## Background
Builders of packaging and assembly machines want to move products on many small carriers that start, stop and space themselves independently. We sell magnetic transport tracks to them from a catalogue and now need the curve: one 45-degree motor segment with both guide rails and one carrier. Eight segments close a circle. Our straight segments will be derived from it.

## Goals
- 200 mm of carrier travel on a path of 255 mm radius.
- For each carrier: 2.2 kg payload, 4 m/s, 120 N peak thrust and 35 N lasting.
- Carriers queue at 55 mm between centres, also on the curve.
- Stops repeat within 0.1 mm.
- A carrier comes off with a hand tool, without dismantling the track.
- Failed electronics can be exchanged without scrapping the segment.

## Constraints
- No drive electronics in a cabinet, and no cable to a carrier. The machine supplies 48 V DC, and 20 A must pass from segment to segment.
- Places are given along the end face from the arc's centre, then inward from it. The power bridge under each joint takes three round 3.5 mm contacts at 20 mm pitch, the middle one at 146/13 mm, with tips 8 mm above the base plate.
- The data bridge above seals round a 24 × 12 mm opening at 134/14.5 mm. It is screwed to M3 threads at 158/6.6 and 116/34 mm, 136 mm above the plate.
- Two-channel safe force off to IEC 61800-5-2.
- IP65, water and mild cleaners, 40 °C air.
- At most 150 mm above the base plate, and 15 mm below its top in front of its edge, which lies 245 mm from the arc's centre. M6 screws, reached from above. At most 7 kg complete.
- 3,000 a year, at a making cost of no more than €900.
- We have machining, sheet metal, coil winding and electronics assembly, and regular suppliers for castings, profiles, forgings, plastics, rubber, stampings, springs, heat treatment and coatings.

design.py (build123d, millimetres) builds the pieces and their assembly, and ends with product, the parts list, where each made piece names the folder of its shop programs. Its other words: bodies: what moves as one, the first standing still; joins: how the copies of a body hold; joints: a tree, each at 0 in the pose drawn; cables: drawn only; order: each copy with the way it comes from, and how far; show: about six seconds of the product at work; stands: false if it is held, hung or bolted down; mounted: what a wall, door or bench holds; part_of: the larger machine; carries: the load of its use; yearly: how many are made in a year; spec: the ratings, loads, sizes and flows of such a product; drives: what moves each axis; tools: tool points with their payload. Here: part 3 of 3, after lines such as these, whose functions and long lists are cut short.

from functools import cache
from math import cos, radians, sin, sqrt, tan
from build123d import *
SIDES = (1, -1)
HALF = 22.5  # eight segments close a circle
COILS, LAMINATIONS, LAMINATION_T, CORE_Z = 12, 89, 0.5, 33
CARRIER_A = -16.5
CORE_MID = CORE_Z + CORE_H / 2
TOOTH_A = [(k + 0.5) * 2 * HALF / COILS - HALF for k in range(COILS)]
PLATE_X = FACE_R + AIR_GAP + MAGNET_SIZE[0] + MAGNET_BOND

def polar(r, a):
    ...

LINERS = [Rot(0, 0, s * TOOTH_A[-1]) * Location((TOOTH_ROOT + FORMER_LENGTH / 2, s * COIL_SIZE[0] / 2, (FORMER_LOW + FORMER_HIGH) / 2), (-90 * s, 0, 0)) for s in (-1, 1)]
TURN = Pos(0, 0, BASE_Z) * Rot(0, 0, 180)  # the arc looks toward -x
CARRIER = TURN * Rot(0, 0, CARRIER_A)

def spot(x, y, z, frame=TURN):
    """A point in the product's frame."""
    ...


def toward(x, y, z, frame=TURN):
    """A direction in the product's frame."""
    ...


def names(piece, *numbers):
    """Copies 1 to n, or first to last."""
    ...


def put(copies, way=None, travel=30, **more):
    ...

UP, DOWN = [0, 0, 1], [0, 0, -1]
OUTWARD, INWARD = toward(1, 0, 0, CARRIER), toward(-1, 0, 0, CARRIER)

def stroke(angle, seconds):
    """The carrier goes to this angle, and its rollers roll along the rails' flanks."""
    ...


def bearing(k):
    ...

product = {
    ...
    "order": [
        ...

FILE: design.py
        {"group": "winding", "steps": [put("Winding board-1"), put("Window seal-1", toward(-1, 0, 0), 20), put(["Winding socket-1", *names("Coil thermistor", COILS)], DOWN, 10),
                                       put("Winding socket-2", UP, 10)]},
        {"group": "stator", "steps": [put("Lamination-1"), *[put(c, UP, 5) for c in names("Lamination", 2, LAMINATIONS)], put("Core clamp-1", UP),
                                      *[put(f"@coil {k + 1}", toward(*polar(1, a), 0)) for k, a in enumerate(TOOTH_A)], put("@winding", UP, 20),
                                      *[put(f"End liner-{k}", toward(0, 0, 1, TURN * p), 10) for k, p in enumerate(LINERS, 1)]]},
        {"group": "contacts 1", "steps": [put("Contact block-1"), put(names("Power pin", 3), UP), put(names("Pin seal", 3), DOWN, 15)]},
        {"group": "contacts 2", "steps": [put("Contact block-2"), put(names("Power pin", 4, 6), UP), put(names("Pin seal", 4, 6), DOWN, 15)]},
        {"group": "power", "steps": [put("Power board-1"), put("Stack socket-1", UP, 10), put("@contacts 1", DOWN, 10), put("@contacts 2", DOWN, 10)]},
        # Each harness is plugged to its bridge board on the bench, with the board backed under the header
        *[{"group": f"bridge {k}", "steps": [put(f"Bridge board-{k}"), put([f"Stack connector-{k}", f"Coil socket-{k}"], UP, 25), put(f"Coil plug-{2 * k - 1}", UP, 15)]} for k in (1, 2)],
        {"group": "bottom", "steps": [put("Bottom cover-1"), put("Bottom gasket-1", UP, 15), put("Thermal pad-1", UP, 10), put("@power", UP), put(names("Block screw", 4), UP, 15),
                                      put(names("Base standoff", 4), UP, 10), put("@bridge 1", UP), put(names("Standoff", 4), UP, 10)]},
        {"group": "control", "steps": [put("Control board-1"), put(["Stack header-1", "Sensor socket-2", *names("Data receptacle", 2)], UP, 15)]},
        {"group": "sensors", "steps": [put("Sensor board-1"), put("Sensor socket-1", UP, 10)]},
        {"group": "lid", "steps": [put("Top cover-1"), put(names("Light pipe", 4), DOWN), put("Top gasket-1", DOWN, 10), put(names("Port gasket", 2), DOWN, 20),
                                   put(names("Data connector", 2), DOWN, 25), put(names("Port screw", 4), DOWN, 20), put("Label-1", UP, 10)]},
        *[{"group": f"wheel {k}", "steps": [put(f"Roller-{k}"), put(bearing(2 * k - 1), under, 15), put(f"Bearing spacer-{k}", over, 15), put(bearing(2 * k), over, 15)]}
          for k, (under, over) in enumerate(2 * [(DOWN, UP)] + 2 * [(UP, DOWN)], 1)],
        {"group": "magnets", "steps": [put("Magnet plate-1"), put(names("Drive magnet", 2), INWARD, 10)]},
        {"group": "arm", "steps": [put("Carrier arm-1"), put(names("Encoder magnet", 2), DOWN, 15)]},
        {"group": "mover", "steps": [
            put("Carrier body-1"),
            *[step for k, axles, way in ((1, "Roller axle", UP), (3, "Floating axle", DOWN)) for step in (
                put(f"Oil pad-{(k + 1) // 2}", way), put(names(axles, 2), way), put(f"@wheel {k}", way), put(f"@wheel {k + 1}", way),
                put(names("Roller washer", k, k + 1), way), put(names("Roller screw", k, k + 1), way, 40))],
            put("@magnets", INWARD, 15), put(names("Plate screw", 2), INWARD, 20), put(names("Arm dowel", 2), UP, 15), put("@arm", UP), put(names("Arm screw", 2), UP, 20),
            *[put(names(piece, k, k + 1), toward(0, side, 0, CARRIER), 25) for k, side in zip((1, 3), SIDES) for piece in ("Oil wick", "Oil plug")]]},
        put("Housing-1"),
        put("@stator", toward(1, 0, 0), 70), put(names("Core dowel", 2), DOWN, 55), put(names("Core screw", 4), DOWN, 90),
        put("Earth spring-1", toward(1, 0, 0), 10),
        put("Face sheet-1", UP, 105),
        put("Potting-1", in_place="poured"),
        put(names("Cover dowel", 2), UP, 10), put(names("Cover dowel", 3, 4), DOWN), put("@bottom", DOWN, 100), put(names("Bottom cover screw", 4), DOWN),
        put("Coil plug-2", path=[toward(-8, 0, 0), [0, 0, 45]]), put("@bridge 2", UP, 50), put(names("Top standoff", 4), UP, 40),
        put("Coil plug-4", path=[toward(-8, 0, 0), [0, 0, 30]]),
        put("@control", UP, 20), put(names("Board nut", 4), UP, 15), put(names("Sensor dowel", 2), UP, 15), put("@sensors", UP, 15), put(names("Board screw", 2), UP, 15),
        put(names("Sensor plug", 2), UP, 15),
        put("@lid", UP), put(names("Top cover screw", 5), UP, 15),
        put("Rail-1", UP, 15), put(names("Rail screw", 3), UP, 20), put("Rail-2", DOWN, 15), put(names("Rail screw", 4, 6), DOWN, 20),
        put("@mover", OUTWARD, 80),
    ],
    "show": [{"light": True, "seconds": 0.3}, stroke(-2 * CARRIER_A, 1.3), *[stroke(-2 * CARRIER_A - k * HALF / 2, 0.7) for k in (1, 2)],
             stroke(0, 0.7), stroke(-2 * CARRIER_A, 0.9), stroke(0, 1.4)],
    "carries": [{"on": ["Carrier arm-1"], "newtons": 22}],
    "stands": False,
    "mounted": ["Housing-1"],
    # 4.5 kg of segment, 0.8 kg of rails and 0.8 kg of carrier; 420 N is the magnets' pull at the narrowest air gap that the tolerances allow
    "spec": {"grams": 6100, "volts": 48, "ip": 65, "loads": [{"on": "Magnet plate-1", "newtons": 420, "way": INWARD, "at": spot(PLATE_X, 0, CORE_MID, CARRIER)}]},
}
